Subject: Low-cost floor robot for hard floors

Hello,

We sell household goods to people in small flats, many of them with pets. They ask for a simple robot vacuum cleaner that also wipes the floor with a damp cloth. It needs no app, display or docking station. We plan 50,000 a year.

It has to run under furniture with 85 mm of clear height and be no more than 310 mm wide, brushes included. It must turn on the spot when it stands against a wall, and reach the dust along skirting boards. Weight is 2 kg at most, without the wet cloth. We want two hours on a charge at normal suction, at least 0.2 m/s travel, and a strong setting of at least 800 Pa at the fan. It should hold at least 0.25 litres of dirt and wipe a strip at least 150 mm wide.

It works on tile, wood and laminate, among hair and grit. It must turn back at stairs and notice furniture that it touches with its front. It charges overnight from an ordinary 5 V, 1 A charger with a Micro-USB B plug. Owners should empty and clean it without tools, and change the battery with one screwdriver. It has to pass IEC 60335-2-2.

The robot must leave the factory for no more than 28 euros, packed. That matters more to us than extra functions.

The maker is an injection moulder who also assembles small appliances. Their toolroom prefers moulds that simply open and shut, with side slides only where nothing else works. Assembly is by hand with electric screwdrivers, so please keep the screws easy to reach.

Please send us a proposal.

Kind regards

The designer's answer:

## What two hours and 28 euros ask for

I put the mean draw at normal suction at 9.3 W. Two hours then need 18.6 Wh. Two 18650 cells of 2,500 mAh in series would hold 7.4 V × 2.5 Ah = 18.5 Wh, just short of that and with nothing for ageing. I take 3,000 mAh cells of the same size, at a higher price: 7.4 × 3.0 = 22.2 Wh. More cells would cost money and room, so the fan has to be modest and every added motor must earn its place.

The load cases are small: 1.8 kg on three wheels, a bump at 0.25 m/s, and the drag of cloth and brushes, for which I allow 4 N. The rough one is a hand that forces a wheel round.

## Picking up dirt without a roller

A roller brush lifts more from carpet, but these are hard floors with hair. A 40 mm roller and its tunnel would take about 45 mm of the bin's 94 mm length and halve its volume, below the 0.25 l wanted. It also needs another motor and collects hair. The price aim settles it: direct suction through a narrow slot, with two side brushes to feed it.

The brush axes stand 163 mm apart and the bristles reach 63 mm. They sweep 289 mm, 4.5 mm past the body on each side. The slot's ends lie 58 mm from the axes, so the bristles hand their dirt over. Ribs on the underside and a soft blade behind the slot guide the rest.

## A round body packed around the bin

The robot turns about a point on its axle, 30 mm behind its middle. A square-fronted body 280 mm wide would have its front edge 170 mm from there and its corners 220 mm, so after meeting a wall it would drive a corner 50 mm into it. A round body swings clear of a wall ahead.

The bin sits in the middle, straight over the slot. The fan lies behind it, the battery at the rear, the main board across the front and the wheels at the sides. A drawer at the rear would take the battery's place and need a duct from the slot. The wheel wells' rear corners lie at radius 135 mm; with wall and skirt that makes the body 280 mm across. The 62 mm wheel stands under an arch 65 mm high; its 2 mm wall, a 3.5 mm gap and the 2.5 mm deck bring the height to 73 mm.

## Driving and holding the wheels

Between the bin's well and the tyre there are 42 mm. A crosswise motor of 31 mm with 10 mm of shaft would fill that before any wall or bearing. I lay the motor fore and aft and turn the drive with a worm. The gearcase is then 22 mm wide.

The stages are 24:1, 37:18 and 30:12, together 123:1. At 9,500 rpm the wheel makes 77 rpm, or 0.25 m/s free. Rated torque is 0.09 N m a wheel: 2 × 0.09 / 0.031 = 5.8 N of push against the 4 N allowed. With 40 % efficiency the motor must give 0.09 / (123 × 0.4) = 1.8 mN m, a task for a 280-size brushed motor. The last stage has module 0.8 instead of 0.5, because it takes the wheel's whole torque.

The worm's lead angle is 4.8 degrees, so it holds the wheel as long as friction stays above about 0.08. That saves a brake. There are no encoders either; motor current shows a stall.

The gearcase doubles as the suspension arm, which saves a moulding on each side. It swings on a 3 mm pin 50 mm behind the axle and lets the wheel drop 4 mm. A 15 N spring acts 17 mm from the pivot: 15 × 17 / 50 = 5 N at the tyre. In front, one trailing caster carries the rest.

The brushes turn slowly through three 13:41 spur stages: 5,000 / 31.4 = 159 rpm free.

## Air from slot to grille

Air rises through the slot and a flap into the bin, passes a pleated filter and enters the fan. It leaves through two grilles at the rear. A 50 mm impeller at 15,000 rpm has a tip speed of 39 m/s. Taking half the density times speed squared, 0.5 × 1.2 × 39², gives about 900 Pa. The impeller is glass-filled nylon, moulded over a brass insert that is pressed on the shaft. A rubber ring carries the motor's rear, and foam seals the fan against the bin.

## Feeling furniture and stairs

The bumper covers the front 174 degrees. Its rim reaches down to 10 mm, level with the underside; if it ended at 13 mm, it would pass over things that the body then runs into. The bumper moves 4 mm back and 3 mm to each side on two posts. Two sprung levers push it out again, and each carries a flag into an optical switch. A knock swings the flag 25 mm × sin 3.8° = 1.7 mm.

Three infrared sensors look down. The front one is 38 mm ahead of the caster's contact, which at 0.25 m/s leaves 0.15 s to stop. The side ones are 51 mm ahead of the wheels.

## Moulds that open and shut

At 50,000 a year nearly everything is injection moulded. ABS serves for body, covers and bin, since it is cheap and takes tapping screws. Acetal serves for sliding pieces such as the gearcases' inner halves, the brush gearboxes and the caster. The wheel gears alternate acetal and nylon. Worms are turned from brass, shafts headed from steel wire, and seals die-cut from foam.

The chassis has all its wells and bosses along one pull, most with 0.6 degrees of draft. Where cavity and core shut on each other along tall edges, as at the bumper's ends and beside the hooks, the faces lean by 3 degrees. Only the lid, the two wheel covers, the bin, its lid and its handle need slides.

## Wires, supply and safety

The pack's plus runs through a 6 A slide switch and a fuse. With every motor at its peak the draw is 4.4 A on average and 5.4 A in the pulses. Charging comes in by a Micro-USB B socket at 5 V and 0.9 A, and a step-up charger feeds the cells. Leads from the rear lie in slotted ribs beside the bin well, and the wheels' leads have slack at the moving arms. Each job has its own plug size or pole count, so that hand assembly cannot mix up two jobs. Motors, cells, connectors, switches and screws are bought.

## Building it by hand, and looking after it

Wheel units, brush drives, fan and caster are built on the bench. Sensors, caster, battery socket and brush drives go into the chassis first, then the wheel units from below, the fan and the charging board. Bumper rim, levers, main board and bumper follow. The bin is set in, then the top shell comes down over everything and takes seven screws from below. Battery, hatch, scraper, caster roller, mop plate and brushes close the underside.

The owner lifts out the bin, pulls off the brushes, unclips the mop plate and snaps out the caster roller. With the mop plate off, one screw opens the battery hatch.

## Check against the brief

- Furniture gap of 85 mm: met as drawn, 73 mm high; the higher flap makes it at least 80 mm, and whether it stays clear of 85 mm must be checked on the redrawn bin.
- Width of 310 mm: met, 289 mm over the turning bristles.
- Turning at a wall: missed in part. It turns freely away from a wall, but with the axle 30 mm behind the middle it cannot turn on the spot toward a wall at its side. When a turn trips the bumper, the controller turns it the other way round, which leads to every heading off that wall. This falls short of the need as written: the buyer has yet to say whether it will do, or else the axle must move to the middle.
- Reaching skirtings: met; the bristles pass the body's sides by 4.5 mm.
- Mass of 2 kg: met by estimate as drawn, 1.8 kg; the taller bin and body add to that, so it must be summed again with them.
- Two hours: met by estimate, and to be tested. 22.2 / 9.3 = 2.4 h with new cells, and two hours until they fall to 18.6 / 22.2 = 84 % of their capacity; strong suction at 16 W gives about 83 minutes.
- Speed of 0.2 m/s: 0.25 m/s free; under load to be tested.
- Suction of 800 Pa: to be tested; estimate 900 Pa at 15,000 rpm. For 800 Pa the motor must keep about 14,000 rpm under load, or a faster one is needed.
- Dirt of 0.25 l: missed. The chamber of 110 × 82 × 41 mm, less filter and inlet, holds about 0.3 l, but only about 0.15 l of that lies below the flap. The flap must sit about 12 mm higher (100 cm³ / 83 cm² beside the inlet). Open, it reaches 10 mm above its seat, and the filter now hangs 15 mm above it, so bin and body become at least 12 + 10 − 15 = 7 mm taller.
- Wiping 150 mm: met in width, with a 174 mm plate; how evenly the cloth presses is to be tested.
- Tile, wood and laminate, with hair and grit: to be tested, above all for hair round the brush and caster shafts and grit under the cloth.
- Stairs and furniture: to be tested. The bumper meets whatever stands higher than the 10 mm underside, but low edges push its sloping rim up as well as back, so they need a test of their own.
- Overnight charging: to be tested. 22.2 Wh / 4.5 W is 4.9 h before losses.
- Cleaning without tools, battery with one screwdriver: met in layout; the pull that frees brushes, roller and mop plate is to be tested.
- Moulds that open and shut: met but for the six pieces with slides.
- Screws easy to reach: missed in part. The seven shell screws sit 38 mm deep in tubes, and the front one is reached through the caster cup before its roller goes in. The assembly line's screwdrivers get magnetic bits with 50 mm of shank no thicker than 5 mm.
- IEC 60335-2-2: to be tested.
- 28 euros: not costed, so not shown; pieces, moulds, labour and packing must be priced before release. No roller, encoders or dock, common ABS and the gearcase as arm all serve it.

Some weak spots stay open. The wheels drop only 4 mm and the mop plate hangs 3.2 mm over the floor, so door sills can stop the robot; I have to ask the buyer how high a sill it should cross. The bumper begins 10 mm up, so lower things pass under it and can meet the caster or the scraper unnoticed; if motor current doesn't show that, the caster needs a sensor for its turning. No sensor looks down at the rear, so it may only back over floor it has just crossed. There is no slip clutch against a forced wheel, and grease may weaken the worm's hold. The gear teeth must be worked out for a hand's torque, or a clutch added; if the greased worm slips, the motor bridges must brake. The robot charges only with its main switch on.

Still open, as the model below doesn't have it yet:
- Higher flap: it changes moulds and holds up the release. The heights of bin, filter, lid, top shell and bumper have to be worked out together.

design.py (build123d, millimetres) builds the pieces and their assembly, and ends with product, the parts list, where each made piece names the folder of its shop programs. Its other words: bodies: what moves as one, the first standing still; joins: how the copies of a body hold; joints: a tree, each at 0 in the pose drawn; stops: copies that meet at the end of a range; couples: gears, screws, belts and cables; followers: pushed along until they touch; rolls: how it runs on the floor; springs: their two ends; cables: drawn only; order: each copy with the way it comes from, and how far; show: about six seconds of the product at work; along: threaded on before the wire is fixed; limbs: a latch, tab or flap that bends as part of its piece; yearly: how many are made in a year; spec: the ratings, loads, sizes and flows of such a product; drives: what moves each axis. Part 1 of 4:

FILE: design.py
"""Slim round robot vacuum with direct suction, two side brushes and a mop plate. Forward is -y; right is +x."""

import math
from functools import cache

from build123d import *


ADD, CUT, COMMON = Mode.ADD, Mode.SUBTRACT, Mode.INTERSECT
UPRIGHT = Align.CENTER, Align.CENTER, Align.MIN
SIDES = 1, -1  # right, left

# Mouldings
WALL = 2.5
THICK_WALL = 3  # floor and bumper
THIN_WALL = 1.8
DRAFT = 0.6
SHUT_OFF = 3  # lean of the edges along which cavity and core close on each other
COVE, THIN_COVE = 1.2, 0.8  # radii of inside corners: of main walls; of thin walls, ribs and bosses
SEAM = 0.2  # play round a cover
SMALL_PILOT, SMALL_CLEAR, SMALL_BOSS = 1.8, 2.5, 4.4  # for 2.2 tapping screws
LARGE_PILOT, LARGE_CLEAR, LARGE_BOSS, LARGE_SINK = 2.4, 3.2, 6.2, 6.2  # for 2.9 tapping screws
PIN_D, PIN_PRESS, PIN_RUN = 2, 1.97, 2.15
PIN_FLOAT = 0.4  # of two pins that enter one piece, the second finds a slot so much longer than wide
STRETCH = 0.978  # bore of a soft ring, as a share of its seat

# Body
BODY_R, HEIGHT = 140, 73
BELLY_Z, SEAM_Z = 10, 24  # heights over the floor
FLOOR_Z, DECK_Z = BELLY_Z + THICK_WALL, HEIGHT - WALL
BELLY_R, BELLY_BLEND, RIM_R, RIM_Z = 124, 11, 138.3, 20.5
NOSE_BELLY_R, NOSE_R, NOSE_Z, LEDGE_R = 120, 124.5, 16, 128.3
SHOULDER = [(150, 12.5), (129.5, -1.5), (129.3, -5.5), (110, -13.5)]  # where the rear body ends behind the bumper
SKIRT_R, BRIM_R, BRIM_Y, CROWN = 139.4, 132, -10.4, 6
SHELL_SCREWS = [(128, 22), (-128, 22), (74, 2.2), (-74, 2.2), (47, 76), (-47, 76), (0, -72)]
TUBE_D, TUBE_BORE, TUBE_TOP, TUBE_SEAT = 10.6, 6.6, 50, 47.7
PILOT_D, PILOT_MOUTH, PILOT_H, LIP_H = 6.7, 7.7, 4, 1.6  # sockets for the shell's posts, and the lip inside its skirt
GRILLE_X, GRILLE_PITCH, GRILLE_SLOTS, GRILLE_W = 44.8, 4.1, 11, 1.8
GRILLE_Y, GRILLE_R, GRILLE_END_R, SHORT_SLOTS, SHORT_SLOT_R = 101, 121.5, 135.7, (2, 3, 4, 5), 131.5
GUIDE_RIB, GUIDE_RIB_W, GUIDE_RIB_H = ((48.6, -6.3), (81, -40)), 6.5, 2.2

# Top lid and start button
LID_R, LID_GAP, RECESS_Z = 94.3, 1, 68.3
HINGE_X, HINGE_Y, HINGE_Z, HINGE_W, LID_OPEN = 17.8, 104, 68, 25, 95.5
HINGE_PIN_D, HINGE_PIN_L, HINGE_BORE, HINGE_PLAY, CHEEK_W = 3, 35, 3.2, 0.4, 4
HEEL_Y, HEEL_RISE = (56, 64), 1.9  # the lid thickens toward its hinges
KNUCKLE_R = HEIGHT - HINGE_Z
DETENT_W, DETENT_T, DETENT_BARB, DETENT_Z, DETENT_BEND, DETENT_ANGLE = 13, 1, 1.15, 58, 4.5, 19
SCOOP_W, SCOOP_Y, SCOOP_Z, GRIP_Y = 34, (-102.6, -81), 61, -89.6  # a fingertip goes down the scoop and under the lid's edge at GRIP_Y
BUTTON_Y, BUTTON_D, BUTTON_PLAY, BUTTON_TRAVEL, SWITCH_H = -113, 12, 0.4, 0.25, 7

# Bumper
BUMPER_Z, BUMPER_TOP, BUMPER_LIP_R, BUMPER_STROKE = 20, 70.2, 128.8, 4
BUMPER_SWAY = 3, 1.2  # a knock on its flank moves it so far across and back
BUMPER_END = [(150, -2.5), (120, -16)]
LOWER_RIM_R, LOWER_RIM_Z = (129, 138.4), BELLY_Z
BUMPER_SCREW_R, BUMPER_SCREW_ANGLES, BUMPER_SCREW_Z = 135, (-81.5, -32, 32, 81.5), 18.4
TAB_POST, TAB_Z, TAB_T, NOSE_TAB_W = (106.5, -46), 24.2, 2.2, 12
POST_D, TAB_POST_D, SPIGOT_D, SPIGOT_PLAY, POST_WASHER_T, TAB_WASHER_T = 7.4, 9.4, 4.8, 0.3, 0.5, 0.8
LEVER_PIVOT, LEVER_ELBOW, LEVER_TIP_ANGLE, LEVER_TIP_R = (28, -108), (60, -94), 40, 3
LEVER_Z, LEVER_T, LEVER_SWING, FLAG_Y, FLAG_TOP, FLAG_ARM_X = 28, 3, 3.8, -83, 38, (25.5, 31.5)
LEVER_SPRING_X, LEVER_SPRING_Y, LEVER_SPRING_L, LEVER_SPRING_D, LEVER_SPRING_WIRE = 58, -89, 16, 6, 0.45

# Drive wheels and their covers
WHEEL_X, AXLE_Y, WHEEL_D, WHEEL_W = 110.5, 30, 62, 16
AXLE_Z = WHEEL_D / 2  # the robot's weight holds the sprung arms on their upper stops
TREAD_BLOCKS, TREAD_DEPTH, HUB_D, HUB_CROWN = 22, 0.8, 53, 0.2
WELL_X, WELL_Y, WELL_R = (100.2, 120.5), (-4.5, 64.5), 34
BAY_X, BAY_Y, BAY_Z, BAY_WALL = (67.5, 96.6), (11.8, 90.5), 60.5, 2.4
COVER_X, COVER_Y, COVER_T = (66.5, 100), (-2.5, 94), 2.3
COVER_SCREWS, EAR_D, EAR_Z, EAR_SEAT = [(82, -6.5), (61, 83)], 11, 15, 12.5
PAD_X, PAD_Y = 101.4, 100

# Wheel gearcase. Its frame: origin on the axle in the split plane, X rearward, Y up, Z outward
ARM_X, CASE_HALF, CASE_ROOM, SNOUT_D, SNOUT_END = 82, 11.1, 9.2, 14, 21.8
MODULE, BACKLASH = 0.5, 0.14  # the backlash in modules
PINION_TEETH, IDLER_TEETH, WORM_WHEEL_TEETH = 18, 37, 24
AXLE_MODULE, AXLE_TEETH, AXLE_PINION_TEETH, AXLE_SHIFT = 0.8, 30, 12, 0.35  # the last stage is coarser, for the wheel's whole torque
WHEEL_RATIO = WORM_WHEEL_TEETH * IDLER_TEETH / PINION_TEETH * AXLE_TEETH / AXLE_PINION_TEETH
IDLER_ANGLE, WORM_WHEEL_ANGLE = 82, -24.5
WORM_WHEEL_Z, IDLER_Z, AXLE_GEAR_Z = (-1.5, 1.5, 5), (2, 4.8, 9), (-3.8, 5.3, 9)
GATE_RELIEF_D, GATE_RELIEF = 12.4, 0.7  # the axle gear's gate vestige runs in this recess of the outer case
GEAR_PIN_L, GEAR_PIN_GRIP, WORM_WHEEL_PIN_Z, IDLER_PIN_Z = 20, 5.5, -10, -8.5  # the pins' inner ends; the idler's pin reaches into a boss of the outer case
IDLER_BOSS_D, IDLER_SEAT_Z = 5, IDLER_PIN_Z + GEAR_PIN_L + 0.6
WORM_PITCH_D, WORM_L, WORM_BORE, WORM_GAP = 6, 10, 1.984, 2.7  # the bore is a 5/64 inch drill's
KNURL_D, KNURL_Z = 2.08, (3.2, 8.5)  # the motor's shaft comes with a straight knurl, which bites into that bore
WORM_LEAD, WORM_D, WORM_ROOT_D = math.pi * MODULE, WORM_PITCH_D + 2 * MODULE, WORM_PITCH_D - 2.5 * MODULE
WORM_ROOT_W, WORM_LEAD_ANGLE = 0.33, math.degrees(math.atan2(MODULE, WORM_PITCH_D))
MOTOR_FACE, HOUSING_R = 24, 15
PIVOT, PIVOT_D, PIVOT_L, PIVOT_EAR_R, WHEEL_DROP = (50, -14), 3, 28, 3.4, 4.5
CASE_SCREWS, CASE_EAR_R, CASE_SCREW_Z = [(32, -14.3), (-12.6, 16.8), (22.6, 19.5), (48, 18.4)], 2.5, -3
SPRING_X, SPRING_SEAT, SPRING_D, SPRING_WIRE, SPRING_NIB = 33, 16.5, 7, 0.7, 4
SHAFT_D, SHAFT_Z, SQUARE, SQUARE_L, BUSH_D, BUSH_L = 6, (-8.5, 29), 4, 7, 8, 4

# Side brushes
BRUSH, BRUSH_ANGLES = (81.5, -69), {1: 35, -1: 3}
DOME_R, DOME_TOP_R, DOME_H, RECESS_D, RECESS_TOP = 33.5, 15.5, 2.5, 29, 12.5
BRUSH_HUB_D, BRUSH_HUB_Z, BRUSH_ARM_R, BRUSH_ARM_W, BRUSH_ARM_Z, BRISTLE_R = 27, (2.6, 9), 23, 7.5, (2.9, 6.7), 63
TUFT_ROOT, TUFT_W, TUFT_Z, TUFT_SPREAD = (15, 24), 5.2, (3.9, 5.7), 9
BRUSH_RAKE = 10  # the arms dip, so that free bristles would end 4.6 under the floor
CORE_D, CORE_Z, CORE_FLANGE_D, CORE_FLANGE_Z, PEG = 10.6, (4.2, 11.5), 19, (5.4, 6.9), 5
PEG_SLIT, PEG_BARB, PEG_BARB_W = 1.6, 0.25, 3
BRUSH_WHEEL_TEETH, BRUSH_PINION_TEETH, BRUSH_SHIFT = 41, 13, 0.3
BRUSH_STEP = MODULE * (BRUSH_WHEEL_TEETH + BRUSH_PINION_TEETH) / 2
BRUSH_STAGE = BRUSH_WHEEL_TEETH / BRUSH_PINION_TEETH
BOX_R, BOX_Z, BOX_EAR_Z, BOX_EARS = 13, (15, 28.8), 26.8, [(0, -15.8), (15.8, 13), (-15.8, 13)]
BRUSH_GEAR_Z, BRUSH_GEAR_RISE, BRUSH_PINION_W, BRUSH_WHEEL_W, JOURNAL_D = 17, 3.2, 3.9, 2.5, 7.4
BOX_TOP = BOX_Z[1] + THIN_WALL

# Caster
CASTER_Y, CASTER_TRAIL, CASTER_WELL_D, CASTER_WELL_Z = -86, 10, 41, 24.5
CUP_D, CUP_Z, ROLLER_D, ROLLER_END_D, ROLLER_W, CASTER_AXLE_L = 38, (6, 21), 18, 15.5, 17, 26
CUP_CHEEK, CUP_CHEEK_SLOPE, JAW_GAP = ((9, -15), (15.5, 10)), 30, 1.8
CUP_WINDOW_Z = 17  # behind the roller the cup's wall is open up to here
STEM_D, STEM_Z, COLLAR_D, COLLAR_T, STEM_BOSS_Z, CLIP_Z = 4, (17.5, 40), 7, 1.2, 37.5, 37.7
CLIP_D, CLIP_GROOVE = 3.2, 0.65  # DIN 6799

# Inlet, scraper and mop plate; the cloth is an accessory
INLET_Y, INLET_L, INLET_W, INLET_Z = -31.5, 74, 10, 8.8
INLET_DISH, INLET_DISH_DEPTH, INLET_LEAD_IN = [(46, -37.8), (36.6, -27)], 0.8, (1.2, 1.6)
HOLDER = [(37.5, -25.3), (48, -36), (63.5, -36), (41, -13.5)]
HOLDER_Z, HOLDER_SEAT, HOLDER_SCREWS = 6, 7.9, [(0, -18), (27.2, -18), (-27.2, -18), (50.3, -30), (-50.3, -30)]
BLADE_T, BLADE_Z, BLADE_WING_Z, BLADE_FLANGE = 1, 0.8, 5.5, 4
MOP_L, MOP_W, MOP_Y, MOP_Z, MOP_FACE_Z, MOP_T = 174, 96, 43, 3.2, 4, 2.4
STRIP_L, STRIP_W, STRIP_T, STRIP_OFFSET = 168, 16, 1.3, 37.3
MOP_RIBS_X, MOP_RIB_PITCH, MOP_RIB_W = (4.8, 14.4, 24, 33.5, 43, 54.5, 66, 75.5), 9.6, 1
CLIP_X, CLIP_W, CLIP_T = 54.5, 8.5, 1.4
CLIP_BARB, CLIP_BARB_RISE, CLIP_CATCH_Z = 0.8, 0.4, 17.7  # the barb's back stands at 60 degrees to the pull
MOP_GATE, MOP_PAD, MOP_PAD_D = (-9.6, 45.5), (38.2, 24), 7

# Cliff sensors: place and angle
CLIFFS = [((0, -114), 0), ((109, -21), -100), ((-109, -21), -80)]
CLIFF_L, CLIFF_W, CLIFF_Z, CLIFF_CELL_X, CLIFF_SCREW, CLIFF_BOARD_T = 22, 7, (10.6, 20), 5.3, 14.5, 1
CLIFF_EAR_T, CLIFF_PEG, CLIFF_WIRE_PADS = 1.1, (0, 0), [(-2.9, -1.1), (-2.9, 1.1), (2.9, 0)]
OPTIC_X, OPTIC_Z, OPTIC_PITCH, OPTIC_HOLE = 6.6, 18.1, 2.54, 0.9  # lamp and detector lean toward one spot of the floor

# Battery and hatch
HATCH_W, HATCH_Y, HATCH_R, HATCH_T, HATCH_SCREW_Y, HATCH_SEAT, HATCH_BOSS_Z = 84, 86, 136, 2.3, 128, 16, 17.8
TONGUE_X, TONGUE_W = 24, 10
PACK_L, PACK_T, PACK_H, PACK_Y, PACK_Z, PACK_LEAD_X = 68, 18.6, 37, 112.7, 15, 12  # two 18650 cells
PACK_BAY_L, PACK_BAY_W, PACK_BAY_Z, FOAM_T = 69.6, 20, 54, 3
CHANNEL_X, CHANNEL_Y, CHANNEL_Z = 33.6, 94.3, 22  # room for the battery's lead and plug
FOLD_X, FOLD_Z, FOLD_R, FOLD_LEAN = -12, 17.15, 4.8, 36  # the lead lies folded in it, leaning back under the pack
LINK, LINK_Z, LINK_SCREW_X, LINK_BOARD = (25, 96.6), 30, 10.7, (27.4, -3.4, 9.8)  # the battery socket's board: width, rear and front edge
LINK_PIN, LINK_WIRE_PADS, LINK_SWITCH_PADS = (-5, -0.25), [(2.5 * k, 7.8) for k in range(-2, 3)], [(-7.4, 4), (-8.6, 7.8)]

# Bin
BIN_X, BIN_Y, BIN_R, BIN_Z, BIN_TOP, BIN_WALL, BIN_WELL_Z = 57, (-61.5, 33), 8, 15, 61.1, 2.3, 52
BIN_COLLAR, BIN_COLLAR_Z, BIN_MOUTH, LEDGE_Z, PARTITION_Y, CHIMNEY_Z, PORT_D = 1.9, 56.5, -0.9, 58, 23.5, 36, 22
BIN_FOOT_H, BIN_FOOT_SLOPE, WELL_RAMP_H, WELL_RAMP_W = 5, 28, 4, 1  # ramps that lead the bin past the fan's seal and into its well
FLAP_T, FLAP_STUDS, STUD_D, STUD_HEAD_D, STUD_HEAD_T = 0.075, [(-31, -52), (0, -52), (31, -52)], 2.8, 4.4, 0.8
FLAP_CORNER_R, FLAP_WINDOW_R = 3, 1.5
FLAP_STRAP_W, FLAP_STRAP_Y = 4, (-47, -38)  # three straps are its hinge: about 25 Pa lift it by 40 degrees
BIN_LID_Z, BIN_SEAL_T, BIN_SEAL_SQUEEZE, BIN_SEAL_EDGES, BIN_BEAD = 63.5, 2, 0.7, (1.8, -1.2), (0.8, -0.15)
LATCH_W, LATCH_T, LATCH_BARB, CATCH_Z, LATCH_OVERTRAVEL, BIN_RIB_Z = 10, 1, 0.9, 55, 0.3, 70
BIN_MID = sum(BIN_Y) / 2
HANDLE_Z, HANDLE_R, HANDLE_W, HANDLE_T, HANDLE_EYE_R, LUG_W = 67.9, 38, 7, 3.5, 2.4, 4
FILTER_L, FILTER_W, FILTER_H, FILTER_Y, FRAME_T, PLEATS = 90, 42, 7, -8, 1.5, 15
FILTER_SEAL_T, FILTER_SEAL_W, FILTER_SEAL_SQUEEZE, FRAME_SKIRT_H, FILTER_GRIP_Y = 3, 3, 0.8, 4, -46

# Fan. Its frame: origin in the motor's face, Z forward, Y up
FAN_Y, FAN_Z, IMPELLER_D, IMPELLER_Z, BLADES = 54.5, 40.4, 50, (3, 4.8, 6.1, 13.3), 9
VOLUTE_L, VOLUTE_H, VOLUTE_BACK, VOLUTE_DEPTH, SCROLL_T, MOTOR_SEAT = 82, 55.4, 2, 14, 1.6, 1.5
INSERT_D, INSERT_BORE, INSERT_HEAD_D, INSERT_HEAD_T = 4, 2.28, 5, 1
VOLUTE_SCREWS = [(28, 22.5), (-28, -22.5), (38, 4), (-38, -4)]
NECK_D, NECK_BORE, NECK_END = 31, 24, 19.2
FOOT_X, FOOT_Y, FOOT_T, FOOT_SCREW = 24, -21, 2, 5
DAMPER_D, DAMPER_W, DAMPER_Y = 33, 8, 82.5

# Boards
BOARD_T, BOARD_Z, BOARD_X, BOARD_Y, BOARD_R = 1.6, 42, 66, -68.5, 119
BOARD_NOTCH = 7, -79
BOARD_SCREWS = [(44, -73.5), (-44, -73.5), (13, -100), (-13, -100)]
SOCKET_ANGLE, SOCKET_R, SOCKET_Z, SOCKET_SCREW_X = 118, 126, 26, 4.5
SOCKET_BOARD, SWITCH_WING = (18, -13, 10.2), (-25, -6, 7.6)  # width, inner end, outer end; far edge, inner end, outer end of the wing that bears the main switch
MAIN_SWITCH, MAIN_SWITCH_SIZE, MAIN_SWITCH_PITCH, KNOB, KNOB_TRAVEL = (-17, 4.9), (12.7, 6.6, 6.4), 4.7, 3.9, 2.4
SWITCH_PINS, SWITCH_HOLE = [(MAIN_SWITCH[0] + k * MAIN_SWITCH_PITCH, 0) for k in (0, -1, 1)], 1.6  # common, on, off
SWITCH_WIRE_PADS = [(x, -3.6) for x, _ in SWITCH_PINS[:2]]
# Keyed sockets, JST PH, XH and ZH: poles, pitch, body beyond the end pins, behind and before them, height, height with the plug
JST_PH, JST_XH, JST_ZH = (2, 1.95, 2.8, 1.7, 6, 8), (2.5, 2.45, 3.4, 2.35, 7, 9.8), (1.5, 1.5, 2.2, 1.3, 4.5, 5.5)
SOCKETS = {"Two pole": (2, *JST_PH), "Three pole": (3, *JST_PH), "Four pole": (4, *JST_PH), "Brush": (2, *JST_ZH), "Fan": (2, *JST_XH), "Battery": (5, *JST_XH)}
# Their places on the main board: kind, pin 1, angle. No plug fits a socket of another job; the charge plug has two empty poles for that
PLUGS = {
    "battery": ("Battery", (19.5, -71.9), 0), "fan": ("Fan", (10.6, -71.9), 0), "charge": ("Four pole", (-27, -71.9), 0),
    "right wheel": ("Two pole", (52, -71.9), 0), "left wheel": ("Two pole", (-54, -71.9), 0),
    "right brush": ("Brush", (61.5, -80.5), 90), "left brush": ("Brush", (-61.5, -78.5), -90),
    "right cliff": ("Three pole", (61.5, -92), 90), "left cliff": ("Three pole", (-61.5, -88), -90), "front cliff": ("Three pole", (14, -109), 0),
}
FERRITE_D, FERRITE_BORE, FERRITE_L = 12, 6, 10
WHEEL_FERRITE, BRUSH_FERRITE, FAN_FERRITE = (88, 0, 60.5), (BRUSH[0], BRUSH[1] + BRUSH_STEP / 2, 41), (26, 73, 50)
LANE_X, LANE_W, LANE_Z, LANE_CLIPS = 62.8, 1.7, 35, (20, -10, -36)  # the leads lie one above the other in slotted ribs beside the bin well
ROOF_CLIP_X, ROOF_CLIP_W, ROOF_CLIPS = 84, 2.8, (48, 22)  # forks for the wheels' leads, on the bays
SOCKET_WIRE_PADS = [(-1.5, -10), (1.5, -10)]

# Can motors: diameter, over flats, length, end cap, terminals, shaft, shaft's reach, boss, boss height, screw offset, thread
WHEEL_MOTOR = 24.2, 18.3, 30.8, 6, 3.5, 2, 10, 8, 2, 0, 0
BRUSH_MOTOR = 24.4, 0, 12.3, 2.5, 2.5, 2, 8, 6, 1.2, 8.5, 2
FAN_MOTOR = 27.7, 0, 37.8, 5.5, 5, 2.3, 12, 10, 2, 8, 2.5


def polar(radius, angle, centre=(0, 0)):
    return centre[0] + radius * math.cos(math.radians(angle)), centre[1] + radius * math.sin(math.radians(angle))


def both(*points):
    """Points of the right side, with their mirror images."""
    return [(side * x, y) for x, y in points for side in SIDES]


def swung(point, centre, angle):
    dx, dy = point[0] - centre[0], point[1] - centre[1]
    return polar(math.hypot(dx, dy), math.degrees(math.atan2(dy, dx)) + angle, centre)


LEAN, SHUT_OFF_LEAN = math.tan(math.radians(DRAFT)), math.tan(math.radians(SHUT_OFF))
BIN_SPREAD = (BIN_COLLAR_Z - BIN_Z) * LEAN
BIN_ROOM, PARTITION_FACE = BIN_SPREAD - BIN_WALL, PARTITION_Y - 0.7  # the dirt chamber's walls, at the filter's seal
FRAME_SLOPE = math.degrees(math.atan2(BIN_MOUTH - BIN_ROOM, FRAME_T))
OPTIC_LEAN = math.degrees(math.atan2(OPTIC_X, OPTIC_Z))
IDLER = polar(AXLE_MODULE * (AXLE_TEETH + AXLE_PINION_TEETH) / 2, IDLER_ANGLE)
WORM_WHEEL = polar(MODULE * (IDLER_TEETH + PINION_TEETH) / 2, WORM_WHEEL_ANGLE, IDLER)
WORM_Y = WORM_WHEEL[1] - (MODULE * WORM_WHEEL_TEETH + WORM_PITCH_D) / 2
IDLER_LOBE_R = MODULE * (IDLER_TEETH + 2) / 2 + 0.7 + THIN_WALL
BUMPER_SCREWS = [polar(BUMPER_SCREW_R, angle - 90) for angle in BUMPER_SCREW_ANGLES]
LEVER_TIP = polar(BODY_R - THICK_WALL - (LEVER_Z + LEVER_T - BUMPER_Z) * LEAN - LEVER_TIP_R, LEVER_TIP_ANGLE - 90)
LINK_SCREWS = [(LINK[0] + side * LINK_SCREW_X, LINK[1]) for side in SIDES]
SOCKET_SCREWS = [swung((SOCKET_R, side * SOCKET_SCREW_X), (0, 0), SOCKET_ANGLE) for side in SIDES]


# Outlines and features that many pieces share


def oblong(x0, x1, y0, y1, radius=0):
    with BuildSketch(mode=Mode.PRIVATE) as sketch:
        with Locations(((x0 + x1) / 2, (y0 + y1) / 2)):
            RectangleRounded(x1 - x0, y1 - y0, radius) if radius else Rectangle(x1 - x0, y1 - y0)
    return sketch.sketch


def square(side, radius=0):
    return oblong(-side / 2, side / 2, -side / 2, side / 2, radius)


def polygon(points):
    with BuildSketch(mode=Mode.PRIVATE) as sketch:
        area = sum(a[0] * b[1] - a[1] * b[0] for a, b in zip(points, [*points[1:], points[0]]))
        Polygon(*(points if area > 0 else points[::-1]), align=None)
    return sketch.sketch


def discs(points, diameter):
    with BuildSketch(mode=Mode.PRIVATE) as sketch:
        with Locations(*points):
            Circle(diameter / 2)
    return sketch.sketch


def disc(diameter):
    return discs([(0, 0)], diameter)


def slot(length, width, at=(0, 0), angle=0):
    with BuildSketch(mode=Mode.PRIVATE) as sketch:
        with Locations(at):
            SlotOverall(length, width, rotation=angle)
    return sketch.sketch


def belted(*circles):
    """The outline of a belt round circles (x, y, radius), listed anticlockwise."""
    with BuildSketch(mode=Mode.PRIVATE) as sketch:
        corners = []
        for (ax, ay, ar), (bx, by, br) in zip(circles, [*circles[1:], circles[0]]):
            angle = math.degrees(math.atan2(by - ay, bx - ax) - math.acos((ar - br) / math.hypot(bx - ax, by - ay)))
            corners += [polar(ar, angle, (ax, ay)), polar(br, angle, (bx, by))]
        with BuildLine():
            for k in range(len(circles)):
                x, y, radius = circles[k]
                start, end = (math.degrees(math.atan2(p[1] - y, p[0] - x)) for p in (corners[2 * k - 1], corners[2 * k]))
                CenterArc((x, y), radius, start, (end - start) % 360)
                Line(corners[2 * k], corners[2 * k + 1])
        make_face()
    return sketch.sketch


def grown(outline, margin):
    return Sketch([Face(face.outer_wire().offset_2d(margin, kind=Kind.INTERSECTION)) for face in outline.faces()]) if margin else outline


def paired(outline):
    """An outline of the right side, with its mirror image."""
    return Sketch([*outline.faces(), *outline.mirror(Plane.YZ).faces()])


def prisms(outline, z0, z1, angle=DRAFT):
    """The outline at z0, extruded to z1 and narrowing toward it by the draft."""
    solids = []
    for face in outline.faces():
        solid = Solid.extrude(face.moved(Location((0, 0, z0))), (0, 0, z1 - z0))
        if angle:
            solid = solid.draft([f for f in solid.faces() if abs(f.normal_at().Z) < 0.5], Plane((0, 0, z0), z_dir=(0, 0, z1 - z0)), angle)
        solids.append(solid)
    return solids


def drafted(outline, z0, z1, mode=ADD, angle=DRAFT):
    add(prisms(outline, z0, z1, angle), mode=mode)


def straight(outline, z0, z1, mode=ADD):
    for_each = [face.moved(Location((0, 0, z0))) for face in outline.faces()]
    extrude(for_each, z1 - z0, dir=(0, 0, 1), mode=mode)


def across(outline, x0, x1, mode=ADD):
    """An outline in (y, z), extruded along x."""
    extrude([Plane.YZ.offset(x0) * face for face in outline.faces()], x1 - x0, dir=(1, 0, 0), mode=mode)


def turned(profile, mode=ADD, at=((0, 0),)):
    """A profile in (radius, z), revolved about an upright axis through each point."""
    outline = profile if isinstance(profile, Sketch) else polygon(profile)
    ring = Solid.revolve(Plane.XZ * outline.face(), 360, Axis.Z)
    add([ring.moved(Location(point)) for point in at], mode=mode)


def holes(points, diameter, z0, z1):
    straight(discs(points, diameter), z0, z1, CUT)


def cored(points, diameter, mouth, floor):
    """Moulded holes, narrowing from their mouth by the draft."""
    drafted(discs(points, diameter), mouth, floor, CUT)


def seat(points, diameter, mouth, grip, floor, relief=0):
    """Moulded holes for a press fit: straight from grip to floor, with a drafted lead-in from the mouth."""
    cored(points, diameter + relief + 2 * abs(grip - mouth) * LEAN, mouth, grip)
    holes(points, diameter, grip, floor)


def hollows(outline, mouth, end, radius=COVE):
    """Drafted cores whose far end is rounded."""
    return [core.fillet(radius, core.edges().group_by(Axis.Z)[-(end > mouth)]) for core in prisms(outline, mouth, end)]


def rods(points, diameter, z0, z1):
    return prisms(discs(points, diameter), z0, z1, 0)


def band(outer, inner, z0, z1, angle=DRAFT):
    """A drafted wall between two outlines, thinning toward z1."""
    with BuildPart(mode=Mode.PRIVATE) as wall:
        drafted(outer, z0, z1, angle=angle)
        drafted(grown(inner, abs(z1 - z0) * math.tan(math.radians(angle))), z1, z0, CUT, angle)
    return wall.part


def inside_corners(part):
    """The edges in which two faces meet in a sharp, hollow corner, each with its faces."""
    sides = {}
    for face in part.faces():
        for edge in face.edges():
            sides.setdefault(edge, []).append(face)
    turn = lambda edge, first, second: first.normal_at(edge @ 0.5).cross(second.normal_at(edge @ 0.5)).dot(edge % 0.5)
    return {edge: faces for edge, faces in sides.items() if len(faces) == 2 and turn(edge, *faces) < -0.5}


def roots(part, *levels):
    """The inside corners in which walls stand on flats at these heights."""
    return ShapeList(edge for edge in inside_corners(part) if any(all(abs((edge @ u).Z - z) < 0.01 for u in (0, 0.5, 1)) for z in levels))


def uprights(part):
    """The inside corners that run along the pull."""
    return ShapeList(edge for edge in inside_corners(part) if abs((edge % 0.5).Z) > 0.99)


def feet(part, height):
    """The inside corners in which walls, ribs and bosses of more than that height stand on a floor."""
    found = ShapeList()
    for edge, faces in inside_corners(part).items():
        wall, floor = sorted(faces, key=lambda face: face.normal_at(edge @ 0.5).Z)
        if floor.normal_at(edge @ 0.5).Z > 0.6 and abs(wall.normal_at(edge @ 0.5).Z) < 0.1 and wall.bounding_box().max.Z - (edge @ 0.5).Z > height:
            found.append(edge)
    return found


def flared(diameter, root, top, radius=THIN_COVE):
    """The profile of a drafted boss that blends into the flat it stands on."""
    foot, sunk = diameter / 2, root - math.copysign(0.5, top - root)
    corners = [(0, sunk), (foot + radius, sunk), (foot + radius, root), (foot, root), (foot - abs(top - root) * LEAN, top), (0, top)]
    return blended(corners, (corners[3], radius))


def ferrite_cradle(centre, x0, x1, root):
    """A forked rib across a ferrite ring."""
    x, y, z = centre
    half, radius = 0.8 + (z - root) * LEAN, FERRITE_D / 2 + 0.02
    with BuildPart(mode=Mode.PRIVATE) as cradle:
        drafted(oblong(x0, x1, y - half, y + half), root, z + 3)
        extrude(Plane.XZ.offset(-y) * belted((x, z, radius), (x, z + 6, radius + 0.3)), 2 * half, both=True, mode=CUT)
    return cradle.part


def gear_outline(teeth, shift=0.0, module=MODULE):
    """Involute teeth of 20 degrees, the first on +X."""
    pitch = module * teeth / 2
    base, tip, root = pitch * math.cos(math.radians(20)), pitch + module * (1 + shift), pitch - module * (1.25 - shift)
    involute = lambda r: math.tan(math.acos(base / r)) - math.acos(base / r)
    half = module * (math.pi / 2 + 2 * shift * math.tan(math.radians(20)) - BACKLASH) / (2 * pitch) + involute(pitch)
    start = max(base, root - 0.05)
    flank = [polar(r, -math.degrees(half - involute(r))) for r in (start, (start + tip) / 2, tip)]
    back = [(x, -y) for x, y in flank]
    foot = root - 0.3
    with BuildSketch(mode=Mode.PRIVATE) as tooth:
        with BuildLine():
            ThreePointArc(*flank)
            Line(flank[2], back[2])
            ThreePointArc(*back)
            Polyline(back[0], (foot, back[0][1]), (foot, flank[0][1]), flank[0])
        make_face()
    with BuildSketch(mode=Mode.PRIVATE) as gear:
        Circle(root)
        with PolarLocations(0, teeth):
            add(tooth.sketch)
    return gear.sketch


def meshed(phase, teeth, other_teeth, direction):
    """The angle at which a gear stands that lies in that direction from one at phase."""
    return direction + 180 - (180 - (direction - phase) * teeth) / other_teeth


# Chassis


def rear_plan(inset=0):
    return grown(polygon([*SHOULDER, *[(-x, y) for x, y in SHOULDER[::-1]], (-150, 150), (150, 150)]), -inset)


def blended(corners, *blends):
    """A polygon with some corners rounded: (corner, radius)."""
    with BuildSketch(mode=Mode.PRIVATE) as sketch:
        add(polygon(corners))
        for corner, radius in blends:
            fillet(sketch.vertices().sort_by_distance((*corner, 0))[0], radius)
    return sketch.sketch


def belly_profile(lift=0):
    """The flat underside and the cone behind it, so far inside the skin."""
    corners = [(0, BELLY_Z + lift), (BELLY_R - 0.33 * lift, BELLY_Z + lift), (RIM_R - 0.5 - 0.76 * lift, RIM_Z + 0.68 * lift), (RIM_R - 0.88 * lift, SEAM_Z), (0, SEAM_Z)]
    return blended(corners, (corners[1], BELLY_BLEND - lift))


@cache
def hull(inset=0):
    """The chassis as a solid bowl, so far inside its skin."""
    belly, slope = BELLY_Z + inset, (NOSE_R - 0.5 - NOSE_BELLY_R) / (NOSE_Z - BELLY_Z)
    with BuildPart(mode=Mode.PRIVATE) as ground:
        straight(disc(300), 0, belly)
        turned([(0, belly - DOME_H), (DOME_TOP_R, belly - DOME_H), (DOME_R, belly), (0, belly)], CUT, both(BRUSH))
    with BuildPart(mode=Mode.PRIVATE) as nose:
        turned([(0, belly - 4), (NOSE_BELLY_R - 4 * slope - 0.53 * inset, belly - 4), (NOSE_R - 0.5 - inset, NOSE_Z + 0.3 * inset), (NOSE_R - inset, SEAM_Z),
            (0, SEAM_Z)])
        add(ground.part, mode=CUT)
    with BuildPart(mode=Mode.PRIVATE) as pads:  # flat seats of the wheel covers
        drafted(paired(oblong(50, PAD_X - inset, 50, PAD_Y - inset)), SEAM_Z, belly)
        drafted(disc(2 * (RIM_R - 0.2 - inset)), SEAM_Z, belly - 1, COMMON, 1)
    with BuildPart(mode=Mode.PRIVATE) as bowl:
        turned(belly_profile(inset))
        drafted(rear_plan(inset), SEAM_Z, belly - 1, COMMON)
        add([nose.part, pads.part])
    return bowl.part


def cone(lift):
    """The underside from its centre to the rim, so far over its skin."""
    return [(0, BELLY_Z + lift), (BELLY_R, BELLY_Z + lift), (RIM_R - 0.5, RIM_Z + lift)]


def belly_layer(outline, low, high):
    """A layer of the underside, between two heights over its skin."""
    with BuildPart(mode=Mode.PRIVATE) as layer:
        turned(blended([*cone(low), *cone(high)[::-1]], (cone(low)[1], BELLY_BLEND), (cone(high)[1], BELLY_BLEND)))
        straight(outline, 0, SEAM_Z - 0.2, COMMON)
    return layer.part


def hatch_outline(margin=0):
    with BuildSketch(mode=Mode.PRIVATE) as sketch:
        add(oblong(-HATCH_W / 2 - margin, HATCH_W / 2 + margin, HATCH_Y - margin, 150, 2))
        Circle(HATCH_R + min(margin, SEAM), mode=COMMON)
    return sketch.sketch


def cover_outline(margin=0):
    (front_x, front_y), (rear_x, rear_y) = COVER_SCREWS
    with BuildSketch(mode=Mode.PRIVATE) as sketch:
        add(oblong(COVER_X[0] - margin, COVER_X[1] + margin, COVER_Y[0] - margin, COVER_Y[1] + margin, 1.5 + margin))
        add(slot(EAR_D + 12 + 2 * margin, EAR_D + 2 * margin, (front_x, front_y + 6), 90))
        add(slot(EAR_D + 14 + 2 * margin, EAR_D + 2 * margin, (rear_x + 7, rear_y)))
    return sketch.sketch


def ear_neck(margin=0):
    """The thick neck between a cover's rear ear and the lug of its pivot pin."""
    x, y = COVER_SCREWS[1]
    return oblong(x, ARM_X - CASE_HALF - 0.6, y - 4.6 - margin, y + 4.6 + margin)


def bay_outline(margin=0):
    corners = [(BAY_X[0], BAY_Y[0]), (WELL_X[0] + 4, BAY_Y[0]), (WELL_X[0] + 4, WELL_Y[1] - 8), (BAY_X[1], WELL_Y[1] - 8),
               (BAY_X[1], BAY_Y[1] - 4.5), (BAY_X[1] - 4, BAY_Y[1]), (BAY_X[0], BAY_Y[1])]
    return grown(polygon(corners), margin) if margin else blended(corners, *[(corners[k], 2) for k in (0, 4, 5, 6)])


def wheel_wells(margin, z0):
    plan = polygon([(WELL_X[0], WELL_Y[0]), (WELL_X[1] - 1.2, WELL_Y[0]), (WELL_X[1], WELL_Y[0] + 1.2), (WELL_X[1], WELL_Y[1] - 4.5), (WELL_X[1] - 3.5, WELL_Y[1]),
        (WELL_X[0], WELL_Y[1])])
    radius = WELL_R + margin
    with BuildPart(mode=Mode.PRIVATE) as wells:
        drafted(paired(grown(plan, margin)), z0, HEIGHT)
        across(belted((AXLE_Y, AXLE_Z, radius), (AXLE_Y - radius - 6, 0, 1), (AXLE_Y + radius + 6, 0, 1)), -BODY_R, BODY_R, COMMON)
        if not margin:  # the walls blend into the arch and into each other
            walls = wells.faces().filter_by(lambda face: abs(face.normal_at().Y) < 0.8 and abs(face.normal_at().Z) < 0.1)
            fillet([edge for edge in walls.edges() if edge.center().Z > z0 + 1], THIN_COVE)
    return wells.part


def bin_outline(margin=0):
    return oblong(-BIN_X - margin, BIN_X + margin, BIN_Y[0] - margin, BIN_Y[1] + margin, BIN_R + margin)


def pack_bay_outline(margin=0):
    return oblong(-PACK_BAY_L / 2 - margin, PACK_BAY_L / 2 + margin, PACK_Y - PACK_BAY_W / 2 - margin, PACK_Y + PACK_BAY_W / 2 + margin, 1.5 + margin)


def grille_outline():
    slots = []
    for side in SIDES:
        for k in range(GRILLE_SLOTS):
            x = GRILLE_X + k * GRILLE_PITCH
            start = SHORT_SLOT_R if side < 0 and k in SHORT_SLOTS else GRILLE_R
            edges = x - GRILLE_W / 2, x + GRILLE_W / 2
            y0 = max(GRILLE_Y, math.sqrt(start**2 - x**2))
            slots += polygon([*[(side * e, y0) for e in edges], *[(side * e, math.sqrt(GRILLE_END_R**2 - e**2)) for e in edges[::-1]]]).faces()
    return Sketch(slots)


def hinge_cheeks(width, y0, y1):
    """Outlines beside each of the lid's two knuckles."""
    offset = (HINGE_W + CHEEK_W) / 2 + HINGE_PLAY
    return paired(Sketch([oblong(x - width / 2, x + width / 2, y0, y1).face() for x in (HINGE_X - offset, HINGE_X + offset)]))


def channel_outline(margin=0):
    return oblong(-CHANNEL_X - margin, CHANNEL_X + margin, CHANNEL_Y - margin, PACK_Y - PACK_BAY_W / 2 + 1.5)


def cliff_screws():
    return [polar(CLIFF_SCREW, angle, at) for at, angle in CLIFFS]


def box_screws():
    return [(side * BRUSH[0] + x, BRUSH[1] + y) for side in SIDES for x, y in BOX_EARS]


def post_ribs(points, size):
    cross = oblong(-size / 2, size / 2, -0.8, 0.8) + oblong(-0.8, 0.8, -size / 2, size / 2)
    return Sketch([cross.moved(Location(point)).face() for point in points])


def inlet_outline(margin=0):
    return slot(INLET_L + 2 * margin, INLET_W + 2 * margin, (0, INLET_Y))


def lead_guides(root):
    """The right side's clips for leads, and the cradle of its wheel's ferrite."""
    with BuildPart(mode=Mode.PRIVATE) as guides:
        drafted(Sketch([oblong(BIN_X + 2, LANE_X + 4, y - 1.2, y + 1.2).face() for y in LANE_CLIPS]), root, BIN_WELL_Z - WELL_RAMP_H + 2.5)
        mouth = LANE_W / 2 + (BIN_WELL_Z - LANE_Z) * LEAN
        drafted(oblong(LANE_X - mouth, LANE_X + mouth, LANE_CLIPS[-1] - 5, LANE_CLIPS[0] + 5), BIN_WELL_Z, LANE_Z, CUT)
        prongs = [oblong(*sorted(ROOF_CLIP_X + side * (ROOF_CLIP_W / 2 + u) for u in (0, 1.5)), y - 2.5, y + 2.5).face() for y in ROOF_CLIPS for side in SIDES]
        drafted(Sketch(prongs), BAY_Z + 1, RECESS_Z - 0.3)
        add(ferrite_cradle(WHEEL_FERRITE, SHELL_SCREWS[2][0] + TUBE_BORE / 2 + 0.2, WELL_X[0] - 0.7, root))
    return guides.part.solids()


def has_room(foot):
    """A blend finds room round the battery's bay, and between and behind the wheel wells; not in the slit behind the fan's cradle, or at the brushes' seats."""
    x, y, z = abs((foot @ 0.5).X), (foot @ 0.5).Y, (foot @ 0.5).Z
    if y > CHANNEL_Y - 1:
        return x < HATCH_W / 2 + 1 and z < RIM_Z - 1
    if x > WELL_X[0] - 1.85:
        return y > WELL_Y[1] and foot.length > 10
    crowded = (x < CHANNEL_X and DAMPER_Y - 1.3 < y < HATCH_Y) or (x > BAY_X[0] and y < BRUSH[1])
    return z < BOX_Z[0] - 0.1 and not crowded

@cache
def make_chassis():
    root = BELLY_Z - 1
    spring_z, seat_y = LEVER_Z + LEVER_T / 2, LEVER_SPRING_Y + LEVER_SPRING_L
    fan_feet = both((FOOT_X, FAN_Y + FOOT_SCREW))
    cliff_seat, pin_end = CLIFF_Z[1] - CLIFF_EAR_T, HINGE_X + HINGE_PIN_L / 2
    with BuildPart(mode=Mode.PRIVATE) as air:
        straight(disc(300), 0, SEAM_Z - 0.1)
        add(hull(1.2), mode=CUT)
    with BuildPart() as chassis:
        # Bin well, open at the back for the fan's neck
        drafted(bin_outline(3.5), root, BIN_WELL_Z)
        drafted(bin_outline(1.2), BIN_WELL_Z, root, CUT)
        # Two ramped ribs hold the bin against the fan's seal, and the well's rim is a funnel
        with BuildPart(mode=Mode.PRIVATE) as ramps:
            drafted(paired(oblong(24, 26.4, BIN_Y[0] - 2.5, BIN_Y[0] - 0.05)), root, BIN_WELL_Z - WELL_RAMP_H)
            across(polygon([(BIN_Y[0], FAN_Z - 4), (BIN_Y[0], BIN_WELL_Z), (BIN_Y[0] - 2, BIN_WELL_Z)]), -BIN_X, BIN_X, CUT)
        add(ramps.part)
        drafted(bin_outline(1.2 + WELL_RAMP_W), BIN_WELL_Z, BIN_WELL_Z - WELL_RAMP_H - 1, CUT, math.degrees(math.atan2(WELL_RAMP_W, WELL_RAMP_H)))
        drafted(oblong(-NECK_D / 2 - 1, NECK_D / 2 + 1, BIN_Y[1] - 2, BIN_Y[1] + 6), BIN_WELL_Z, FAN_Z - NECK_D / 2 - 1, CUT)
        # Cradle of the fan motor; the posts under the lid's pins, and the walls at their ends
        drafted(oblong(-DAMPER_D / 2 - 3, DAMPER_D / 2 + 3, DAMPER_Y - 1.4, DAMPER_Y + 1.4), root, FAN_Z - 4)
        with Locations(Location((0, DAMPER_Y, FAN_Z), (90, 0, 0))):
            Cylinder(DAMPER_D / 2 - 0.2, DAMPER_W, mode=CUT)
        drafted(hinge_cheeks(2.4, HINGE_Y - 3, HINGE_Y + 3), PACK_BAY_Z + 1, HINGE_Z - HINGE_BORE / 2)
        drafted(paired(oblong(pin_end - 0.3, pin_end + 3, HINGE_Y - 2.4, HINGE_Y + 2.4)), root, HINGE_Z + HINGE_PIN_D / 2)
        # Housings over the wells and bays
        add([*prisms(paired(bay_outline(BAY_WALL)), root, BAY_Z + BAY_WALL),
             wheel_wells(2, root),
             *prisms(paired(cover_outline(WALL)), root, BELLY_Z + COVER_T + BAY_WALL, 0),
             *prisms(discs(both(*COVER_SCREWS), EAR_D + 3.8), root, EAR_Z + BAY_WALL),
             *prisms(paired(ear_neck(2.4)), root, EAR_Z + BAY_WALL),
             *prisms(discs([(0, CASTER_Y)], CASTER_WELL_D + 2 * BAY_WALL), root, CASTER_WELL_Z + WALL),
             *prisms(discs(both(BRUSH), RECESS_D + 4), root - 1, BOX_Z[0]),
             *prisms(pack_bay_outline(BAY_WALL), root, PACK_BAY_Z + BAY_WALL),
             *prisms(channel_outline(THIN_WALL), root, CHANNEL_Z + 2),
             belly_layer(hatch_outline(1.6), 0.5, HATCH_T + WALL),
             *prisms(discs([(0, HATCH_SCREW_Y)], 13.4), root, HATCH_BOSS_Z + BAY_WALL)])
        # Tubes, bosses, spring seats and ribs
        with BuildSketch() as spring_seat:
            add(oblong(LEVER_SPRING_X - 5.4, LEVER_SPRING_X + 5.4, seat_y - 6, seat_y + 2))
            add(oblong(LEVER_SPRING_X - 3.2, LEVER_SPRING_X + 3.2, seat_y - 7, seat_y - (spring_z - LEVER_SPRING_D / 2 - root) * LEAN), mode=CUT)
        bosses = [(box_screws(), BOX_EAR_Z, 8), (BOARD_SCREWS, BOARD_Z, 8), (SOCKET_SCREWS, SOCKET_Z, 7), (fan_feet, FAN_Z + FOOT_Y, 7),
            (cliff_screws(), cliff_seat, 4.9), (HOLDER_SCREWS, BIN_Z, 6), (LINK_SCREWS, LINK_Z, 6)]
        posts = [(both(TAB_POST), TAB_POST_D, TAB_Z, TAB_Z + TAB_T + SPIGOT_PLAY), (both(LEVER_PIVOT), POST_D, LEVER_Z, LEVER_Z + LEVER_T + SPIGOT_PLAY)]
        ribs = [(oblong(-BAY_X[0] + 1, BAY_X[0] - 1, 66, 67.8), 24.5), (paired(oblong(34, 35.8, 67, LINK[1] - LINK_BOARD[2] - 1)), 36), (paired(oblong(13, 14.8, 67, PACK_Y - 11)), 22.5),
                (paired(oblong(44, 46.2, BIN_Y[1] + 2.5, SHELL_SCREWS[4][1] - 4)), 27), (oblong(-BAY_X[0] + 1, BAY_X[0] - 1, 94, 95.8).cut(oblong(-35, 35, 90, 99)), 20),
                (paired(oblong(20, BRUSH[0] - 20, -92, -90.4)), 22), (paired(oblong(35, 36.6, -115, BIN_Y[0] - 2.5)), 21),
                (paired(oblong(59, 60.6, -104, -83)), 22.5), (paired(oblong(BIN_X + 2, NOSE_R - 8, -44.6, -43)), BOX_Z[0] - 0.3),
                (oblong(-45, 45, BIN_Y[0] + 11, BIN_Y[0] + 12.6), BIN_Z), (oblong(-45, 45, BIN_Y[1] - 12.6, BIN_Y[1] - 11), BIN_Z),
                (paired(oblong(FLAG_ARM_X[1] - 0.05, 36, FLAG_Y - 4.5, FLAG_Y - 2)), LEVER_Z + LEVER_T),  # the levers' stops, which centre the bumper
                (paired(oblong(WELL_X[1] + 1, WELL_X[1] + 4.5, SHELL_SCREWS[0][1] - 3, SHELL_SCREWS[0][1] + 3)), TUBE_TOP - 1),
                (paired(spring_seat.sketch), spring_z + 4), (paired(oblong(LEVER_SPRING_X - 0.8, LEVER_SPRING_X + 0.8, seat_y - 6, seat_y + 1)),
                    spring_z - LEVER_SPRING_D / 2 - 0.1)]
        guides = lead_guides(root)
        add([*prisms(discs(SHELL_SCREWS, TUBE_D), root, TUBE_TOP + PILOT_H),
             *guides, *[guide.mirror(Plane.YZ) for guide in guides], ferrite_cradle(FAN_FERRITE, FAN_FERRITE[0] - 8.4, FAN_FERRITE[0] + 9, root),
             *prisms(discs(both(*COVER_SCREWS), LARGE_BOSS), root, EAR_SEAT + 11.7),
             *prisms(discs([(0, HATCH_SCREW_Y)], LARGE_BOSS + 0.8), root, HATCH_SEAT + 11.5),
             *prisms(discs([(0, CASTER_Y)], STEM_D + 5), CASTER_WELL_Z + 1, STEM_BOSS_Z),
             *[boss for points, top, _ in bosses for boss in prisms(discs(points, SMALL_BOSS + 2 * (top - root) * LEAN), root, top)],
             *[post for points, size, shoulder, top in posts for post in (*prisms(post_ribs(points, size), root, shoulder),
                 *prisms(discs(points, SPIGOT_D + 2 * (top - root) * LEAN), root, top))],
             *[rib for outline, top in ribs for rib in prisms(outline, root, top)]])
        add(air.part, mode=CUT)
        # The bowl, with the guide ribs that lead dirt toward the inlet
        (x0, y0), (x1, y1) = GUIDE_RIB
        length, heading = math.hypot(x1 - x0, y1 - y0), math.degrees(math.atan2(y1 - y0, x1 - x0))
        with BuildPart(mode=Mode.PRIVATE) as rib:
            drafted(slot(length, GUIDE_RIB_W, (length / 2, 0)), BELLY_Z + 0.5, BELLY_Z - GUIDE_RIB_H, angle=42)
            split(bisect_by=Plane((length, 0, BELLY_Z), z_dir=(-GUIDE_RIB_H, 0, 14)), keep=Keep.TOP)
        right_rib = rib.part.moved(Location((x0, y0), heading))
        with BuildPart(mode=Mode.PRIVATE) as ledge:  # it closes the gap behind the bumper's rim
            turned([(NOSE_R - 1, SEAM_Z - WALL), (LEDGE_R, SEAM_Z - WALL), (LEDGE_R, SEAM_Z), (NOSE_R - 1, SEAM_Z)])
            straight(oblong(-BODY_R, BODY_R, -BODY_R, SHOULDER[2][1]), 0, SEAM_Z, COMMON)
            straight(tab_rooms(), 0, SEAM_Z, CUT)
        with BuildPart(mode=Mode.PRIVATE) as lip:  # it stands inside the shell's skirt
            inner, outer = RIM_R - 0.88 * THICK_WALL, SKIRT_R - WALL - SEAM
            turned([(inner, SEAM_Z), (outer, SEAM_Z), (outer - 0.1, SEAM_Z + LIP_H), (inner + 0.03, SEAM_Z + LIP_H)])
            drafted(oblong(-BODY_R, BODY_R, SHOULDER[0][1], BODY_R), SEAM_Z, SEAM_Z + LIP_H, COMMON)
        add([hull(0).cut(hull(THICK_WALL)), right_rib, right_rib.mirror(Plane.YZ), ledge.part, lip.part])
        # Walls, ribs and bosses blend into the floor, the caster well's roof and each other, and the ledge into the nose
        arcs = roots(chassis.part, CASTER_WELL_Z + WALL, SEAM_Z - WALL).filter_by(GeomType.CIRCLE)
        joints = uprights(chassis.part).filter_by(lambda edge: edge.length > 30 and CHANNEL_X < abs(edge.center().X) < WELL_X[0])
        fillet(feet(chassis.part, 2 * WALL).filter_by(has_room) + arcs + joints, THIN_COVE)
        # Wells, bays and rebates, from below
        tongue_x = TONGUE_X - TONGUE_W / 2 - 0.4, TONGUE_X + TONGUE_W / 2 + 0.4
        add([wheel_wells(0, root),
             *hollows(paired(bay_outline()), root, BAY_Z),
             *prisms(paired(cover_outline(SEAM)), root, BELLY_Z + COVER_T, 0),
             *rods(both(*COVER_SCREWS), EAR_D - 0.6, root, EAR_Z),
             *prisms(paired(ear_neck(SEAM)), root, EAR_Z, 0),
             *hollows(discs([(0, CASTER_Y)], CASTER_WELL_D), root, CASTER_WELL_Z),
             *prisms(discs(both(BRUSH), RECESS_D), BELLY_Z - 3, RECESS_TOP),
             *hollows(pack_bay_outline(), root, PACK_BAY_Z, THIN_COVE),
             *hollows(channel_outline(), root, CHANNEL_Z, THIN_COVE),
             belly_layer(hatch_outline(SEAM), -1, HATCH_T),
             *prisms(discs([(0, HATCH_SCREW_Y)], 9.8), root, HATCH_BOSS_Z),
             *prisms(paired(oblong(*tongue_x, HATCH_Y - SEAM, HATCH_Y + 6.5)), root, 20, 0),
             *prisms(paired(oblong(*tongue_x, HATCH_Y - 3, HATCH_Y)), FLOOR_Z, 20, 0),
             *prisms(oblong(-VOLUTE_L / 2, VOLUTE_L / 2, FAN_Y - VOLUTE_DEPTH - THIN_WALL - 0.5, FAN_Y + 0.5), FAN_Z - VOLUTE_H / 2 - 0.3, FLOOR_Z + 0.1, 0),
             *prisms(polygon([*INLET_DISH, *[(-x, y) for x, y in INLET_DISH[::-1]]]), BELLY_Z, BELLY_Z + INLET_DISH_DEPTH, 20),
             *prisms(discs(SHELL_SCREWS, TUBE_BORE), root, TUBE_SEAT)], mode=CUT)
        # Sockets that lead the shell's posts home, and the funnel for the bin's spout
        rim, waist = TUBE_TOP + PILOT_H, TUBE_TOP + PILOT_H / 2
        turned([(0, TUBE_TOP), (PILOT_D / 2, TUBE_TOP), (PILOT_D / 2 + 0.03, waist), (PILOT_MOUTH / 2, rim), (0, rim)], CUT, SHELL_SCREWS)
        flare, depth = INLET_LEAD_IN
        drafted(inlet_outline(0.3 + flare), FLOOR_Z, FLOOR_Z - depth, CUT, math.degrees(math.atan2(flare, depth)))
        # Upper stop and spring post of each wheel arm, the collar inside each brush, and the catches of the mop plate
        add([*prisms(paired(oblong(ARM_X - 1, ARM_X + 1, AXLE_Y + IDLER[0] - 4, AXLE_Y + IDLER[0] + 4)), AXLE_Z + IDLER[1] + IDLER_LOBE_R, BAY_Z + 1, 0),
             *prisms(discs(both((ARM_X, AXLE_Y + SPRING_X)), 5), BAY_Z + 1, BAY_Z - 5, 15),
             *prisms(paired(oblong(CLIP_X + 0.1, CLIP_X + 2.5, MOP_Y - CLIP_W / 2 - 1, MOP_Y + CLIP_W / 2 + 1)), FLOOR_Z, CLIP_CATCH_Z),
             *[ring(CORE_D + 4.2, CORE_D + 1, 3).moved(Location((*at, RECESS_TOP - 2))) for at in both(BRUSH)]])
        # Windows, and holes for shafts, leads and screws
        add([*prisms(inlet_outline(0.3), root, FLOOR_Z + 1, 0),
             *prisms(Sketch([slot(CLIFF_L, CLIFF_W, at, angle).face() for at, angle in CLIFFS]), root, FLOOR_Z + 1, 0),
             *prisms(grille_outline(), root, SEAM_Z - 0.5, 0),
             *prisms(paired(oblong(CLIP_X - CLIP_T - 1, CLIP_X + 0.1, MOP_Y - CLIP_W / 2, MOP_Y + CLIP_W / 2)), root, FLOOR_Z, 0),
             *rods(both(BRUSH), JOURNAL_D + 1, root, BOX_Z[0]),
             *rods([(0, CASTER_Y)], STEM_D + 0.2, CASTER_WELL_Z, STEM_BOSS_Z),
             *rods(both((ARM_X, BAY_Y[1] - 7.6)), FERRITE_D + 1, BAY_Z - 1, BAY_Z + WALL),
             *prisms(oblong(LINK[0] - 7.9, LINK[0] + 7.9, CHANNEL_Y + 0.15, LINK[1] + 3.95), CHANNEL_Z - 1, CHANNEL_Z + 2, 0),
             *rods(SHELL_SCREWS, LARGE_CLEAR, TUBE_SEAT, TUBE_TOP),
             *prisms(discs(both(*COVER_SCREWS), LARGE_PILOT), EAR_Z, EAR_SEAT + 10.3),
             *prisms(discs([(0, HATCH_SCREW_Y)], LARGE_PILOT), HATCH_BOSS_Z, HATCH_SEAT + 10.3),
             *[hole for points, top, depth in bosses for hole in prisms(discs(points, SMALL_PILOT), top, top - depth)],
             *[hole for points, _, _, top in posts for hole in prisms(discs(points, SMALL_PILOT), top, top - 8)]], mode=CUT)
        fillet(roots(chassis.part, CHANNEL_Z + 2).filter_by(GeomType.LINE).sort_by(SortBy.LENGTH)[-1], THIN_COVE)  # the battery's bay, beside its socket
    return chassis.part


def make_wheel_cover():
    pivot = AXLE_Y + PIVOT[0], AXLE_Z + PIVOT[1]
    stop_y, stop_z = swung((AXLE_Y + CASE_SCREWS[0][0], AXLE_Z + CASE_SCREWS[0][1]), pivot, WHEEL_DROP)
    with BuildPart() as cover:
        straight(cover_outline(), BELLY_Z, BELLY_Z + COVER_T)
        straight(discs(COVER_SCREWS, EAR_D - 1), BELLY_Z + 1, EAR_Z)
        straight(ear_neck(), BELLY_Z + 1, EAR_Z)
        holes(COVER_SCREWS, LARGE_SINK, BELLY_Z, EAR_SEAT)
        holes(COVER_SCREWS, LARGE_CLEAR, BELLY_Z, EAR_Z)
        holes(SHELL_SCREWS[2:3], TUBE_BORE, BELLY_Z, EAR_Z)
        straight(oblong(ARM_X - CASE_HALF - 0.5, ARM_X + CASE_HALF + 0.4, AXLE_Y - 16, AXLE_Y + 16), BELLY_Z, EAR_Z, CUT)
        straight(oblong(94.6, 98, AXLE_Y - 8, AXLE_Y + 8), BELLY_Z, EAR_Z, CUT)
        # Ribs beside the window, lugs of the pivot pin and the arm's lower stop
        ribs = [oblong(BAY_X[0] + 0.7, BAY_X[0] + 2.7, BAY_Y[0] + 1, pivot[0] - 2.2), oblong(COVER_X[1] - 1.9, COVER_X[1] - 0.1, BAY_Y[0] + 1, WELL_Y[1] - 9),
                oblong(ARM_X + CASE_HALF + 0.8, ARM_X + CASE_HALF + 2.8, AXLE_Y + 10, pivot[0] - 2.2),
                oblong(ARM_X + CASE_HALF + 1.5, COVER_X[1] - 1, AXLE_Y + 18, AXLE_Y + 24),
                oblong(BAY_X[0] + 0.7, BAY_X[1] - 1.2, pivot[0] + 3.6, pivot[0] + 5.6)]
        for rib, height in zip(ribs, (6, 7, 6, 2, 5)):
            drafted(rib, BELLY_Z + 1, BELLY_Z + COVER_T + height)
        lug = belted((*pivot, PIVOT_EAR_R), (pivot[0] - 4, BELLY_Z + 1.5, 0.5), (pivot[0] + 4, BELLY_Z + 1.5, 0.5))
        for side in SIDES:
            cheeks = sorted(ARM_X + side * u for u in (CASE_HALF + 0.15, PIVOT_L / 2))
            with BuildPart(mode=Mode.PRIVATE) as cheek:
                across(lug, *cheeks)
                drafted(oblong(*cheeks, pivot[0] - 8, pivot[0] + 8), BELLY_Z + 1, BELLY_Z + 12, COMMON)
            add(cheek.part)
        across(discs([pivot], PIVOT_D - 0.05), *COVER_X, CUT)
        straight(oblong(ARM_X - 2, ARM_X + 8, stop_y - 1.2, stop_y + 1.2), BELLY_Z + 1, stop_z - CASE_EAR_R)
    return cover.part


def mirrored(part, plane):
    with BuildPart() as other:
        add(part.mirror(plane))
    return other.part


def make_right_wheel_cover():
    return make_wheel_cover()


def make_left_wheel_cover():
    return mirrored(make_wheel_cover(), Plane.YZ)


def make_battery_hatch():
    with BuildPart(mode=Mode.PRIVATE) as boss:
        drafted(discs([(0, HATCH_SCREW_Y)], 9.2), BELLY_Z, HATCH_BOSS_Z)
        add(belly_layer(hatch_outline(), -9, 0.5), mode=CUT)
    with BuildPart() as hatch:
        add(belly_layer(hatch_outline(), 0, HATCH_T))
        add(boss.part)
        drafted(discs([(0, HATCH_SCREW_Y)], LARGE_SINK), BELLY_Z, HATCH_SEAT, CUT)
        holes([(0, HATCH_SCREW_Y)], LARGE_CLEAR, BELLY_Z, HATCH_BOSS_Z)
        # Tongues, and ribs that carry the battery
        tongue = polygon([(HATCH_Y, BELLY_Z + 1), (HATCH_Y + 2.5, BELLY_Z + 1), (HATCH_Y + 2.3, FLOOR_Z + 1.8), (HATCH_Y - 2.2, FLOOR_Z + 1.8),
            (HATCH_Y - 2.2, FLOOR_Z + 0.6), (HATCH_Y, FLOOR_Z + 0.1)])
        for side in SIDES:
            across(tongue, side * TONGUE_X - TONGUE_W / 2, side * TONGUE_X + TONGUE_W / 2)
        drafted(paired(oblong(TONGUE_X - 0.7, TONGUE_X + 0.7, PACK_Y - 7, PACK_Y + 5)), BELLY_Z + 1, PACK_Z)
    return hatch.part
